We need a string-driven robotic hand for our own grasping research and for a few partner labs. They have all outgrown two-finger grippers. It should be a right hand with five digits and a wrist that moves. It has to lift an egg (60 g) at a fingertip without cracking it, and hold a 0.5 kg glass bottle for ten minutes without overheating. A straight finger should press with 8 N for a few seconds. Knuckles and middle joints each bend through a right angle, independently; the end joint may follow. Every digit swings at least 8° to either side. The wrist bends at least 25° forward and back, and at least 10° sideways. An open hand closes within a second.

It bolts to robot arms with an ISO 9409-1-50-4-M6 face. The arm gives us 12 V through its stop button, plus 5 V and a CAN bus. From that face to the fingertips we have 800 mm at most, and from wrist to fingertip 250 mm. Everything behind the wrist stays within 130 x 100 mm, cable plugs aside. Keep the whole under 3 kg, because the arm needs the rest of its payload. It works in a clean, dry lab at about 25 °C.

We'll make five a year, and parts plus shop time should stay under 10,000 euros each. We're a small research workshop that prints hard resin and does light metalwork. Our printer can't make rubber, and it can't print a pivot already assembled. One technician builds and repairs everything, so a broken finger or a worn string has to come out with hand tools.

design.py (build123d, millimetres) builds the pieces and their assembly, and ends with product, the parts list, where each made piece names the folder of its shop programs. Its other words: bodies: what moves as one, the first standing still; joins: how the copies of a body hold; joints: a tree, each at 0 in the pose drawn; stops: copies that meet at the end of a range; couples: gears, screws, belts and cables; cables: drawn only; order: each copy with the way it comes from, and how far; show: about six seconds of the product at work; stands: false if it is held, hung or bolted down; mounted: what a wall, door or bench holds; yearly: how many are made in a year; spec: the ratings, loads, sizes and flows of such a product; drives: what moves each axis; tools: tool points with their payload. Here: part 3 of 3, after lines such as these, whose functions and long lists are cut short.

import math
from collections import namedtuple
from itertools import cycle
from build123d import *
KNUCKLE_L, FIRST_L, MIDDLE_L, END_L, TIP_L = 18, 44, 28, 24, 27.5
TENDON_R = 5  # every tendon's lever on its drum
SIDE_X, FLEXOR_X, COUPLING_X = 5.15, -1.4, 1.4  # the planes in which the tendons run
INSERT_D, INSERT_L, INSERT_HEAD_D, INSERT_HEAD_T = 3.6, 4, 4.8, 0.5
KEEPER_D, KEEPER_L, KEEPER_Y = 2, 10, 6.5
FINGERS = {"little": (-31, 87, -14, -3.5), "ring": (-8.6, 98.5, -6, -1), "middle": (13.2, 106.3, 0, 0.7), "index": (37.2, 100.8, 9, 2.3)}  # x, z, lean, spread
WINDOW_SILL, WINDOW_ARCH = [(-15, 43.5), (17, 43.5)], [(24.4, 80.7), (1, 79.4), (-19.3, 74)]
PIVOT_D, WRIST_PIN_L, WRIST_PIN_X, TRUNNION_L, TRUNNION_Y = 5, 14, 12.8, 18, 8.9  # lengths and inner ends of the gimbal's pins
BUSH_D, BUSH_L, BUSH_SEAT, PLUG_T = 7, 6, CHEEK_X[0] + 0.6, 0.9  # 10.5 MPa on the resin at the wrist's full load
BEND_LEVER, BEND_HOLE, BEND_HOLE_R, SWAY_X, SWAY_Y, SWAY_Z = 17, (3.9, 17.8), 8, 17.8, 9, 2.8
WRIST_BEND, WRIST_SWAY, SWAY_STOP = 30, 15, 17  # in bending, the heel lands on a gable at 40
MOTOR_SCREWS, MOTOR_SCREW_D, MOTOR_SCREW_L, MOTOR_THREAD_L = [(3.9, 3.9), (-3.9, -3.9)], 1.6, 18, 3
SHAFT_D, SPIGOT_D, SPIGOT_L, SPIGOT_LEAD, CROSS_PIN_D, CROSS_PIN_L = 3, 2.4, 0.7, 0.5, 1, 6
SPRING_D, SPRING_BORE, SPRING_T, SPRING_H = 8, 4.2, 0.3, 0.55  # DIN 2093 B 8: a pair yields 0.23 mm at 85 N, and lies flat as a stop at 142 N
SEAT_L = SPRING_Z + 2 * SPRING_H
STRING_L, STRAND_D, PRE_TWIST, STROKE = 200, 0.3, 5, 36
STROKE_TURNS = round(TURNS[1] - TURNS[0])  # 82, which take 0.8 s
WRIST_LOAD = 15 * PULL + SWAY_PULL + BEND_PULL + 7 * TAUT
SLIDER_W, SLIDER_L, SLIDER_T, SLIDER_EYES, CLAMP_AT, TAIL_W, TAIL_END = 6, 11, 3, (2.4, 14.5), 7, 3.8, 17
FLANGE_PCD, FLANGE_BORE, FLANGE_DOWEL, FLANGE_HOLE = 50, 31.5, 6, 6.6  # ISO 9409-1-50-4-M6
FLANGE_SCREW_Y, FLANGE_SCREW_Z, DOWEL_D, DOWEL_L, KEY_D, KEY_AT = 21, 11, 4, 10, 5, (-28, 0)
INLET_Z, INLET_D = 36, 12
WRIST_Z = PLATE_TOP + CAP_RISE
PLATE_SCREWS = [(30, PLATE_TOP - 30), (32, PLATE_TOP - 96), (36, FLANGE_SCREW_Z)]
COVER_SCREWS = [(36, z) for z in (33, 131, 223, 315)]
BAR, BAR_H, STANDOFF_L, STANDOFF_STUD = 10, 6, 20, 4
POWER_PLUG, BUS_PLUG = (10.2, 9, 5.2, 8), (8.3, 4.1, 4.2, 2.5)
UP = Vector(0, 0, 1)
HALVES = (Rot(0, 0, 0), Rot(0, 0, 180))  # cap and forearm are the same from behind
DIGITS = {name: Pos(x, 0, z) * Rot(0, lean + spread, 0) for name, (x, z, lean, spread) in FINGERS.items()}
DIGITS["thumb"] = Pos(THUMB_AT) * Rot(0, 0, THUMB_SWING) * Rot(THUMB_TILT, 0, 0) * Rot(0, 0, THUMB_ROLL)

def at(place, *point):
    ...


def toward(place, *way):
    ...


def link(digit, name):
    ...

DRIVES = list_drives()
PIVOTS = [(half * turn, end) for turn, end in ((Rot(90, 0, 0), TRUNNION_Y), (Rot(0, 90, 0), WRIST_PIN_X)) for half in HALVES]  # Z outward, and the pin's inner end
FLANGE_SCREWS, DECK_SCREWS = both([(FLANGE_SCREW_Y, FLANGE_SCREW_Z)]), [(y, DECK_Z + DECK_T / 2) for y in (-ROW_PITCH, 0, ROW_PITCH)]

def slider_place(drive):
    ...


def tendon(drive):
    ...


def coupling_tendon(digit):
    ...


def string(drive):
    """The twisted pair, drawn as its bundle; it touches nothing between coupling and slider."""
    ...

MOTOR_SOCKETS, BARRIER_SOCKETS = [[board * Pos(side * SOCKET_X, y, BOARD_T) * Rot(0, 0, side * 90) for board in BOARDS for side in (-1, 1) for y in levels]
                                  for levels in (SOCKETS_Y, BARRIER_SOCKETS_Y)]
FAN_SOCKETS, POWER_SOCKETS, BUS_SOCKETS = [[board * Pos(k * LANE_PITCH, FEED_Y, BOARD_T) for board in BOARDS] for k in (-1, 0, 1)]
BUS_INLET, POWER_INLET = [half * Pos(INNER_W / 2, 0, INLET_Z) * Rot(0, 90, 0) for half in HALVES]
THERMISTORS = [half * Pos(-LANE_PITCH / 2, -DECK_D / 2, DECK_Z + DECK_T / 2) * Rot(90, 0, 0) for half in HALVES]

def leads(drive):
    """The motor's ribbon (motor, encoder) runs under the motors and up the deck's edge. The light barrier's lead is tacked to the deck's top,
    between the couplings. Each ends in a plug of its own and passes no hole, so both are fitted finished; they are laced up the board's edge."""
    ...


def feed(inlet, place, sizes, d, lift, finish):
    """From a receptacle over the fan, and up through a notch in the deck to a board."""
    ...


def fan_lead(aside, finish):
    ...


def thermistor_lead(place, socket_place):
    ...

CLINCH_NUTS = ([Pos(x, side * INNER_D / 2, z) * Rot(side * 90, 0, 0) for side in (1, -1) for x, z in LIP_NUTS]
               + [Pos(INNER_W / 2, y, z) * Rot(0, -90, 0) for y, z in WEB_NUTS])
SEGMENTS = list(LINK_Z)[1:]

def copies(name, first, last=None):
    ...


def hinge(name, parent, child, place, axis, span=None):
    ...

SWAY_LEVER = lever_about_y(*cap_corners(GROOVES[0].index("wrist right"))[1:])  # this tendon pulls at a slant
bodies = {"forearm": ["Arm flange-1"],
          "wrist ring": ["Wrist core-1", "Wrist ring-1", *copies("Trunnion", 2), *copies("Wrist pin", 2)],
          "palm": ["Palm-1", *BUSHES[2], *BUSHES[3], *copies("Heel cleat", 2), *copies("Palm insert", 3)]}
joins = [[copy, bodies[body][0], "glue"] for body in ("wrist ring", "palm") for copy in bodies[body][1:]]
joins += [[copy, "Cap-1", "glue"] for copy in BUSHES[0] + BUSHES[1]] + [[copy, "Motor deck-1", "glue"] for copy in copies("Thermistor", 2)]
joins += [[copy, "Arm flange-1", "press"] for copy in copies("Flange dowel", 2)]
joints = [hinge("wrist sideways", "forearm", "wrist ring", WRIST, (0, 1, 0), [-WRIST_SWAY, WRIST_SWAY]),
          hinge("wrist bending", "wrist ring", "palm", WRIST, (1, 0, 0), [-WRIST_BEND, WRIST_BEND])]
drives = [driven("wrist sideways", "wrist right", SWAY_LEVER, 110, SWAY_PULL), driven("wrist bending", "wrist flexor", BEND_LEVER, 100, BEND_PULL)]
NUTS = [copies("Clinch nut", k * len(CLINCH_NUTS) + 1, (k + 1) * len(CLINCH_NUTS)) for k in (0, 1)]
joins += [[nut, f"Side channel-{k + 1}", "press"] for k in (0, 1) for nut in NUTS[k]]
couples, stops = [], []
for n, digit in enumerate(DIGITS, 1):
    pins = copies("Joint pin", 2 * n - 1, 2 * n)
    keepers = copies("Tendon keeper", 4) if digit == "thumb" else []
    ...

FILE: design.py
# The joint that each slider's tendon works, and its lever there; a tendon that crosses several joints is listed with one
WRIST_WORK = {"flexor": ("bending", BEND_LEVER), "extensor": ("bending", -BEND_LEVER), "right": ("sideways", SWAY_LEVER), "left": ("sideways", -SWAY_LEVER)}
DIGIT_WORK = {"left": ("spread", -SIDE_X), "right": ("knuckle", TENDON_R), "flexor": ("middle joint", TENDON_R), "extensor": ("middle joint", -2 * TENDON_R)}

for d in DRIVES:
    n, (joint, lever) = d.number, (WRIST_WORK if d.digit == "wrist" else DIGIT_WORK)[d.role]
    bodies[f"{d.name} rotor"] = [f"{name}-{n}" for name in ("Motor shaft", "Output shaft", "Thrust bearing shaft washer", "Bearing inner ring", "String coupling", "Cross pin")]
    bodies[f"{d.name} slider"] = [f"Slider-{n}", f"Tendon screw-{n}"]
    joins += [[f"Light barrier-{n}", "Motor deck-1", "glue"], *[[f"Cross pin-{n}", f"{name}-{n}", "press"] for name in ("String coupling", "Output shaft")]]
    joints += [{"name": f"{d.name} stroke", "type": "slide", "on": "forearm", "moves": f"{d.name} slider", "at": at(slider_place(d), 0, -SLIDER_L / 2, SLIDER_T / 2),
                "axis": [0, 0, -1], "range": [-d.taken, STROKE - d.taken]},
               hinge(f"{d.name} twist", "forearm", f"{d.name} rotor", d.module * Pos(0, 0, SEAT_L), (0, 0, 1))]
    stops += [{"joint": f"{d.name} stroke", "at": -d.taken, "between": [f"Slider-{n}", "Fairlead-1"]},
              {"joint": f"{d.name} stroke", "at": STROKE - d.taken, "between": [f"Slider-{n}", "Slider guide-1"]}]
    # The motor drives the slider and the slider the joint; the string shortens by 0.2 to 0.7 mm a turn, of which this is the mean
    couples += [{"follows": f"{d.name} stroke", "drive": f"{d.digit} {joint}", "ratio": math.radians(lever), "cable": True},
                {"follows": f"{d.name} twist", "drive": f"{d.name} stroke", "ratio": 360 * STROKE_TURNS / STROKE, "cable": True}]

SOCKETS = [[*copies("Module socket", 12 * n - 11, 12 * n), *copies("Barrier socket", 12 * n - 11, 12 * n), f"Power socket-{n}", f"Bus socket-{n}", f"Fan socket-{n}"] for n in (1, 2)]
joins += [[copy, f"Driver board-{n}", "solder"] for n in (1, 2) for copy in SOCKETS[n - 1]]


# ---------------------------------------------------------------- order of assembly

def put(names, way=None, travel=20):
    return {"put": [names] if isinstance(names, str) else names} | ({"from": way, "travel": travel} if way is not None else {})


RIGHT, FRONT = Vector(1, 0, 0), Vector(0, -1, 0)


def share(name, count, k):
    """The k-th lot of so many copies."""
    return copies(name, k * count + 1, (k + 1) * count)


def module_steps(d):
    n = d.number
    stack = [[f"Thrust bearing {race} washer-{n}" for race in ("shaft", "housing")], f"Disc springs-{n}", [f"Bearing {ring} ring-{n}" for ring in ("inner", "outer")]]
    return [{"group": f"spindle {n}", "steps": [put(f"Output shaft-{n}"), *[put(names, UP) for names in stack]]},
            put(f"@spindle {n}", -UP, 30), put([f"Motor-{n}", f"Motor shaft-{n}"], -UP, 50), put(share("Motor screw", 2, n - 1), UP, 25),
            put(f"Light barrier-{n}", UP, 15), put(f"String coupling-{n}", UP, 15), put(f"Cross pin-{n}", -FRONT, 8)]


def side_steps(k):
    """The right (0) or left (1) channel with its receptacle, on the deck."""
    out = toward(HALVES[k], RIGHT)
    nuts = [put(nut, toward(HALVES[k] * place, UP), 4) for nut, place in zip(NUTS[k], CLINCH_NUTS)]
    return [{"group": f"side {k + 1}", "steps": [put(f"Side channel-{k + 1}"), *nuts, put(("Bus inlet-1", "Power inlet-1")[k], -out), put(f"Inlet nut-{k + 1}", out)]},
            put(f"@side {k + 1}", out, 40), put(share("Deck screw", len(DECK_SCREWS), k), out)]


def web_steps(k):
    out = toward(HALVES[k], RIGHT)
    return [put(share("Frame screw", 2, k) + share("Guide screw", 2, k), out), put(f"Side rod-{k + 1}", out),
            put(share("Guide disc", 2, 4 + k) + share("Guide disc", 2, 6 + k), out), put(share("Side disc screw", 2, k) + share("Long disc screw", 2, k), out)]


def face_steps(k):
    out = toward(HALVES[k], FRONT)
    return [put(f"Face plate-{k + 1}", out), put(share("Plate screw", 2 * len(PLATE_SCREWS), k), out), put(share("Tendon rod", 2, k), out),
            put(share("Guide disc", 4, k), out), put(share("Disc screw", 4, k), out)]


def board_steps(k):
    """The board goes in through the face plate's window, and is plugged up there."""
    out = toward(HALVES[k], FRONT)
    places = [*MOTOR_SOCKETS[12 * k:12 * k + 12], *BARRIER_SOCKETS[12 * k:12 * k + 12], POWER_SOCKETS[k], BUS_SOCKETS[k], FAN_SOCKETS[k]]
    return [{"group": f"board {k + 1}", "steps": [put(f"Driver board-{k + 1}"), put(SOCKETS[k], out, 8)]}, put(f"@board {k + 1}", out), put(share("Board screw", 4, k), out),
            *[{"put": [copy.replace("socket", "plug")], "path": [toward(place, FRONT) * (9 if "Power" in copy else 3.5), out * 15]} for copy, place in zip(SOCKETS[k], places)],
            put(f"Cover-{k + 1}", out), put(share("Cover screw", 2 * len(COVER_SCREWS), k), out)]


def digit_steps(n, digit):
    across, front, tip = [toward(DIGITS[digit], way) for way in (RIGHT, FRONT, UP)]
    steps = [put(f"Knuckle link-{n}"), put(f"First segment-{n}", across), put(f"Knuckle ear-{n}", -across)]
    for name, joint_pin in zip(SEGMENTS[1:], share("Joint pin", 2, n - 1)):
        steps += [put(f"{name.capitalize()}-{n}", tip), put(joint_pin, across)]
    steps += [put(f"Take-up {part}-{n}", -front, 12) for part in ("insert", "washer", "screw")]
    steps += [put([f"Long pad-{n}", f"Short pad-{n}"], front), put(f"Tip cap-{n}", tip, 25)]
    if digit == "thumb":
        steps.append(put(copies("Tendon keeper", 4), -front, 5))
    return [{"group": digit, "steps": steps}, put(f"@{digit}", tip, 15), put(f"Spread pin-{n}", -front, 14)]


def pivot_steps(name, first, pivots):
    return [put(f"{name}-{n}", toward(place, UP)) for n, (place, _) in enumerate(pivots, first)]


# Tendons are threaded, strings hitched and both set to length before the boards go in.
# The cover screws are bought with a nylon patch and go in dry, which spares the polycarbonate.
# The other screws into metal get threadlocker.
# The cross pins are squeezed in with pliers, which spares the bearings. Finger pivots and the flexors' lips get PTFE grease once the bonds have cured.
# The flange is bolted to the arm by itself; the forearm is then set on it and screwed on from both sides.
order = [put("Motor deck-1"), *[step for d in sorted(DRIVES, key=lambda d: round(d.module.position.Y)) for step in module_steps(d)],
         put("Thermistor-1", FRONT), put("Thermistor-2", -FRONT), *side_steps(0),
         {"group": "bars", "steps": [put(copies("Board bar", 2)), put(copies("Standoff", 4), FRONT, 8), put(copies("Standoff", 5, 8), -FRONT, 8)]},
         put("@bars", -RIGHT, 40),
         {"group": "guide", "steps": [put("Slider guide-1"), put(copies("Slider", len(DRIVES)), UP, 50),
                                      *[put(f"Tendon screw-{d.number}", toward(d.track, FRONT), 8) for d in DRIVES],
                                      put("Fairlead-1", UP), put(copies("Fairlead screw", 2) + copies("Fairlead nut", 4), UP)]},
         put("@guide", -RIGHT, 40), *web_steps(0), *side_steps(1), *web_steps(1), *face_steps(0), *face_steps(1),
         {"group": "fan", "steps": [put("Fan tray-1"), put("Fan-1", UP), put(copies("Fan screw", 4), UP)]},
         put("@fan", -UP, 30), put(share("Tray screw", 2, 0), FRONT), put(share("Tray screw", 2, 1), -FRONT),
         put("Cap-1", UP, 30),
         *[step for n, (out, side) in enumerate(((FRONT, RIGHT), (FRONT, -RIGHT), (-FRONT, -RIGHT), (-FRONT, RIGHT)), 1) for step in (
             put(f"Cap nut-{n}", side, 15), put(f"Cap washer-{n}", out), put(f"Cap screw-{n}", out))],
         *pivot_steps("Wrist bush", 1, PIVOTS[:2]),
         {"group": "gimbal", "steps": [put("Wrist core-1"), put("Wrist ring-1", UP)]}, put("@gimbal", UP), *pivot_steps("Trunnion", 1, PIVOTS[:2]),
         {"group": "hand", "steps": [put("Palm-1"), put(["Heel cleat-1", *copies("Palm insert", 3)], FRONT, 5), put("Heel cleat-2", -FRONT, 5),
                                     *pivot_steps("Wrist bush", 3, PIVOTS[2:]), *[step for n, digit in enumerate(DIGITS, 1) for step in digit_steps(n, digit)]]},
         put("@hand", UP, 30), *pivot_steps("Wrist pin", 1, PIVOTS[2:]), *pivot_steps("Pivot plug", 1, PIVOTS), *board_steps(0), *board_steps(1),
         {"group": "flange", "steps": [put("Arm flange-1"), put("Flange dowel-1", RIGHT), put("Flange dowel-2", -RIGHT)]},
         put("@flange", -UP), put(share("Flange screw", 2, 0), RIGHT), put(share("Flange screw", 2, 1), -RIGHT)]


def curl(knuckle, middle, *digits):
    return {f"{digit} {joint}": angle for digit in digits for joint, angle in (("knuckle", knuckle), ("middle joint", middle))}


def spread(*angles):
    return {f"{digit} spread": angle for digit, angle in zip(DIGITS, angles)}


def wrist(bending, sideways):
    return {"wrist bending": bending, "wrist sideways": sideways}


OPEN = curl(0, 0, *DIGITS) | spread(0, 0, 0, 0, 0) | wrist(0, 0)
show = [{"move": spread(-6, -2, 2, 7, 0) | wrist(-WRIST_BEND, 0), "seconds": 0.7},  # reaches out with spread fingers
        {"move": curl(45, 42, *FINGERS) | curl(12, 25, "thumb") | spread(6, 3, 0, -3, -12) | wrist(0, 0), "seconds": 1},  # grasps a bottle
        {"move": wrist(WRIST_BEND, WRIST_SWAY), "seconds": 0.7},  # tips it
        {"move": wrist(0, -WRIST_SWAY), "seconds": 0.7},
        {"move": OPEN, "seconds": 0.8},  # lets go
        {"move": curl(88, 80, "little", "ring", "middle") | spread(0, 0, -3, -6, 0), "seconds": 1},  # points
        {"move": curl(20, 30, "thumb") | {"thumb spread": -8}, "seconds": 0.6},
        {"move": OPEN, "seconds": 1}]


def made(material, finish, *names, **more):
    return {name: {"folder": name.lower().replace(" ", "_"), "material": material, "finish": finish, **more} for name in names}


def thread(male, d, pitch, start, end, centre=(0, 0)):
    return {"male": male, "d": d, "pitch": pitch, "from": [*centre, start], "to": [*centre, end]}


AMBER, MID_AMBER, PALE_AMBER = "#cfa457 plastic", "#c8ab66 plastic", "#cbb87e plastic"
MOTOR = "DC motor 14 mm with encoder and ball bearings, 12 V, 6.9 ohm, 10.9 mNm/A, rated 0.65 A, 6.9 mNm, 6500 rpm"

product = {
    "name": "String-driven robotic hand",
    "yearly": 5,
    "pieces": {
        **made("resin", AMBER, "Cap", "Wrist ring", "Pivot plug", "Fairlead", "Slider guide"),
        **made("resin", MID_AMBER, "Palm"),
        **made("resin", PALE_AMBER, "Knuckle link", "First segment", "Middle segment", "End segment", "Knuckle ear", "Joint pin", "Spread pin"),
        **made("rubber NBR", "black rubber", "Long pad", "Short pad", "Tip cap"),
        **made("ABS", "#e6e0cf plastic", "Fan tray"),
        **made("PC", "clear", "Cover"),
        **made("acetal (POM)", "white plastic", "Guide disc"),
        **made("aluminium 6061-T6", "aluminium", "Slider"),  # the strands would cut into a plastic eye
        **made("stainless steel 420", "stainless steel", "Tendon rod", "Side rod"),
        **made("aluminium 6061-T6", "aluminium", "Arm flange", "Motor deck", "Face plate", "Board bar", "String coupling"),
        **made("aluminium 5052-H32", "aluminium", "Side channel"),
        **made("stainless steel 303", "stainless steel", "Output shaft"),
        **made("stainless steel 17-4PH", "stainless steel", "Wrist core"),  # cut from bar that is sold aged (H1150); the pins pry at their sockets' thin walls
        **made("stainless steel 304", "stainless steel", "Heel cleat"),
        **made("FR4", "green plastic", "Driver board"),
        "Motor": {"bought": MOTOR, "finish": "blackened steel", "material": "steel", "grams": 26,
                  "threads": [thread(False, MOTOR_SCREW_D, 0.35, 0, -MOTOR_THREAD_L, centre) for centre in MOTOR_SCREWS]},
        "Motor shaft": {"bought": MOTOR, "finish": "steel", "material": "steel", "grams": 1.1},
        **{f"Bearing {ring} ring": {"bought": "ball bearing MR63ZZ, 3 x 6 x 2.5", "finish": "steel", "material": "steel", "grams": grams} for ring, grams in (("outer", 0.2), ("inner", 0.08))},
        **{f"Thrust bearing {race} washer": {"bought": "thrust ball bearing F3-8M, 3 x 8 x 3.5, grooved, C 990 N, C0 590 N", "finish": "steel", "material": "steel", "grams": grams}
           for race, grams in (("shaft", 0.3), ("housing", 0.55))},

        "Disc springs": {"bought": f"pair of disc springs {SPRING_D} x {SPRING_BORE} x {SPRING_T} (DIN 2093 B 8)", "finish": "steel", "material": "steel", "grams": 0.15},
        "Light barrier": {"bought": "slotted light barrier with peg and lead, 2 mm gap, 3.3 V", "finish": "black plastic", "material": "PC", "grams": 0.2},
        "Fan": {"bought": "fan 50 x 50 x 15, 12 V 2 W, 30 m3/h, 65 Pa", "finish": "black plastic", "material": "PBT-GF30", "grams": 26},
        "Thermistor": {"bought": "NTC thermistor 10k with lead, for surfaces", "finish": "black plastic", "material": "PC", "grams": 0.2},
        **{f"{use} {part}": {"bought": name, "finish": finish, "material": "PA6", "grams": grams} for part in ("socket", "plug") for use, name, finish, grams in (
            ("Module", "JST SH connector, 6 ways, 1 A", "white plastic", 0.12), ("Barrier", "JST SH connector, 3 ways, 1 A", "white plastic", 0.08),
            ("Power", "XT30 connector, 2 ways, 15 A", "yellow plastic", 1),
            ("Bus", "JST GH connector, 4 ways, 1 A", "white plastic", 0.2), ("Fan", "JST SH connector, 4 ways, 1 A", "white plastic", 0.1))},
        **{piece: {"bought": name, "finish": "nickel", "material": "brass", "grams": 12, "threads": [thread(True, INLET_D, 1, 0, 13)]} for piece, name in (
            ("Power inlet", "M12 panel connector, L-coded, 4 x 16 A, for 12 V"), ("Bus inlet", "M12 panel connector, A-coded, for CAN and 5 V"))},
        "Inlet nut": {"bought": "panel nut M12 x 1", "finish": "nickel", "material": "brass", "grams": 2, "threads": [thread(False, INLET_D, 1, 0, 2.8)]},
        "Standoff": {"bought": f"hexagon standoff M3 x {STANDOFF_L} + {STANDOFF_STUD}, male and female", "finish": "aluminium", "material": "aluminium 6061-T6", "grams": 1.1,
                     "threads": [thread(True, 3, 0.5, 0, -STANDOFF_STUD), thread(False, 3, 0.5, STANDOFF_L, STANDOFF_L - 6)]},
        "Cap screw": {"bought": "slotted cheese head screw M4 x 12 (ISO 1207)", "finish": "steel", "material": "steel", "grams": 1.8, "threads": [thread(True, 4, 0.7, 0, -12)]},
        "Cap washer": {"bought": "ISO7089 M4"},
        "Cap nut": {"bought": "ISO4032 M4"},
        "Fairlead nut": {"bought": "ISO4032 M3"},
        "Palm insert": {"bought": "INSERT M2.5x3"},  # bonded by its knurl, as the resin doesn't melt
        "Motor screw": {"bought": f"ISO4762 M{MOTOR_SCREW_D}x{MOTOR_SCREW_L}"},
        **{f"{name} screw": {"bought": "ISO4762 M2x4"} for name in ("Tendon", "Take-up")},
        "Take-up washer": {"bought": "ISO7089 M2"},
        "Take-up insert": {"bought": f"headed, knurled brass insert M2 x {INSERT_L}", "finish": "brass", "material": "brass", "grams": 0.27, "threads": [thread(False, 2, 0.4, 0, -INSERT_L)]},
        "Cross pin": {"bought": f"coiled spring pin {CROSS_PIN_D} x {CROSS_PIN_L} (ISO 8750)", "finish": "steel", "material": "spring steel", "grams": 0.03},
        **{f"{name} screw": {"bought": f"TAPPING {size}"} for name, size in (("Tray", "2.9x9.5"), ("Guide", "2.9x9.5"), ("Fan", "2.9x22"), ("Fairlead", "2.9x16"))},
        **{f"{name} screw": {"bought": f"ISO7380 M3x{length}"} for name, length in (("Plate", 6), ("Cover", 6), ("Board", 6), ("Frame", 10), ("Side disc", 10), ("Disc", 12), ("Long disc", 16))},
        **{f"{name} screw": {"bought": "ISO7380 M4x10"} for name in ("Flange", "Deck")},
        "Clinch nut": {"bought": "CLINCH M3"},
        "Tendon keeper": {"bought": f"ISO2338 {KEEPER_D}x{KEEPER_L}"},
        "Flange dowel": {"bought": f"ISO2338 {DOWEL_D}x{DOWEL_L}"},
        **{piece: {"bought": f"hardened pull dowel {PIVOT_D} x {length}, tapped M3", "finish": "steel", "material": "steel", "grams": grams,
                   "threads": [thread(False, 3, 0.5, length, length - 4)]} for piece, length, grams in (("Trunnion", TRUNNION_L, 2.3), ("Wrist pin", WRIST_PIN_L, 2))},
        "Wrist bush": {"bought": f"steel-backed PTFE plain bearing {PIVOT_D} x {BUSH_D} x {BUSH_L}", "finish": "steel", "material": "steel", "grams": 0.55},
    },
    "bodies": bodies, "joins": joins, "joints": joints, "stops": stops, "couples": couples, "drives": drives,
    "tools": [{"on": "Palm-1", "at": [0, -35, WRIST_Z + 75], "payload_kg": 0.5},  # a bottle in the grasp
              {"on": "Tip cap-3", "at": at(link("middle", "end segment"), 0, 0, TIP_L), "payload_kg": 0.06}],  # an egg at the fingertip
    # Motor rail, 12 V, 23.5 A with all 24 motors at their limit: from the arm's supply through its stop button, by the four pins of the
    #   power inlet and one red twin lead to each board's XT30 socket and 15 A fuse; the stop button cuts this rail alone.
    # Logic rail, 5 V, 0.8 A, and CAN: from the controller, by the bus inlet and one black four-core lead to each board's GH socket.
    #   The bus is terminated outside, in its M12 tee. Both inlets are drawn with the same pins and key
    # Sensor rail, 3.3 V, 0.5 A a board: from the board's buck converter to its controller, twelve encoders and twelve light barriers.
    # Each motor (0.65 A rated): one DRV8231A bridge, by two cores of its grey ribbon and its six-way SH plug. A DAC output sets that bridge's
    #   current limit, from 0 at power-up to 0.97 A, and an ADC input reads its current; another reads the motor rail.
    # Each encoder: two inputs of the board's STM32G473, by the other four cores of that ribbon.
    # Each light barrier (the string's pull): one analogue input, by its blue three-core lead and its own three-way SH plug. There is no brake.
    # The fan (0.17 A): on the motor rail, by its red and black leads to the front board's fan socket. With every joint held at its rated torque,
    #   17 motors give off 50 W; about 12 m3/h pass motors and deck and warm by 12 K, and the deck settles near 50 C in a room at 25.
    # Each thermistor on the deck: one analogue input, by its yellow twin lead to a fan socket; from 60 C the controller lowers the currents.
    # The controller keeps each string's pull under 132 N, by its barrier and by a current limit that follows the twist: 0.55 A at the start of the
    #   stroke, 0.8 A at 5 mm, 0.97 A from 9.5 mm. It sums each motor's heat from its measured current, and after 5 s at the peak sets
    #   that motor back to 0.65 A. It keeps the sum at the wrist within WRIST_LOAD.
    # At power-up each joint is drawn lightly to its stop; the rise in pull there gives the encoders their zero and takes out stretch.
    #   The holders for joint sensors stay empty in this build.
    "cables": [*map(tendon, DRIVES), *map(string, DRIVES), *map(coupling_tendon, DIGITS), *[lead for d in DRIVES for lead in leads(d)],
               *[feed(POWER_INLET, place, POWER_PLUG, 3, -0.8, "red") for place in POWER_SOCKETS],
               *[feed(BUS_INLET, place, BUS_PLUG, 2.4, 2.3, "black") for place in BUS_SOCKETS],
               fan_lead(-1.5, "red"), fan_lead(-0.5, "black"), *map(thermistor_lead, THERMISTORS, FAN_SOCKETS)],
    "order": order,
    "show": show,
    "stands": False, "mounted": ["Arm flange-1"],
    "spec": {"grams": 2000,
             "volts": 12, "mates": [["Arm flange-1", f"PCD {FLANGE_PCD}"]],
             # a straight finger, its outer joints on their heel stops and its knuckle at peak torque; a bent one presses with 4.7 N
             "loads": [{"on": "Tip cap-3", "newtons": 8, "way": [0, 1, 0]},
                       {"on": "Palm-1", "newtons": WRIST_LOAD, "way": [0, 0, -1], "at": [0, 0, WRIST_Z + WINDOW_SILL[0][1]]}]},  # the tendons' thrust through the wrist
}
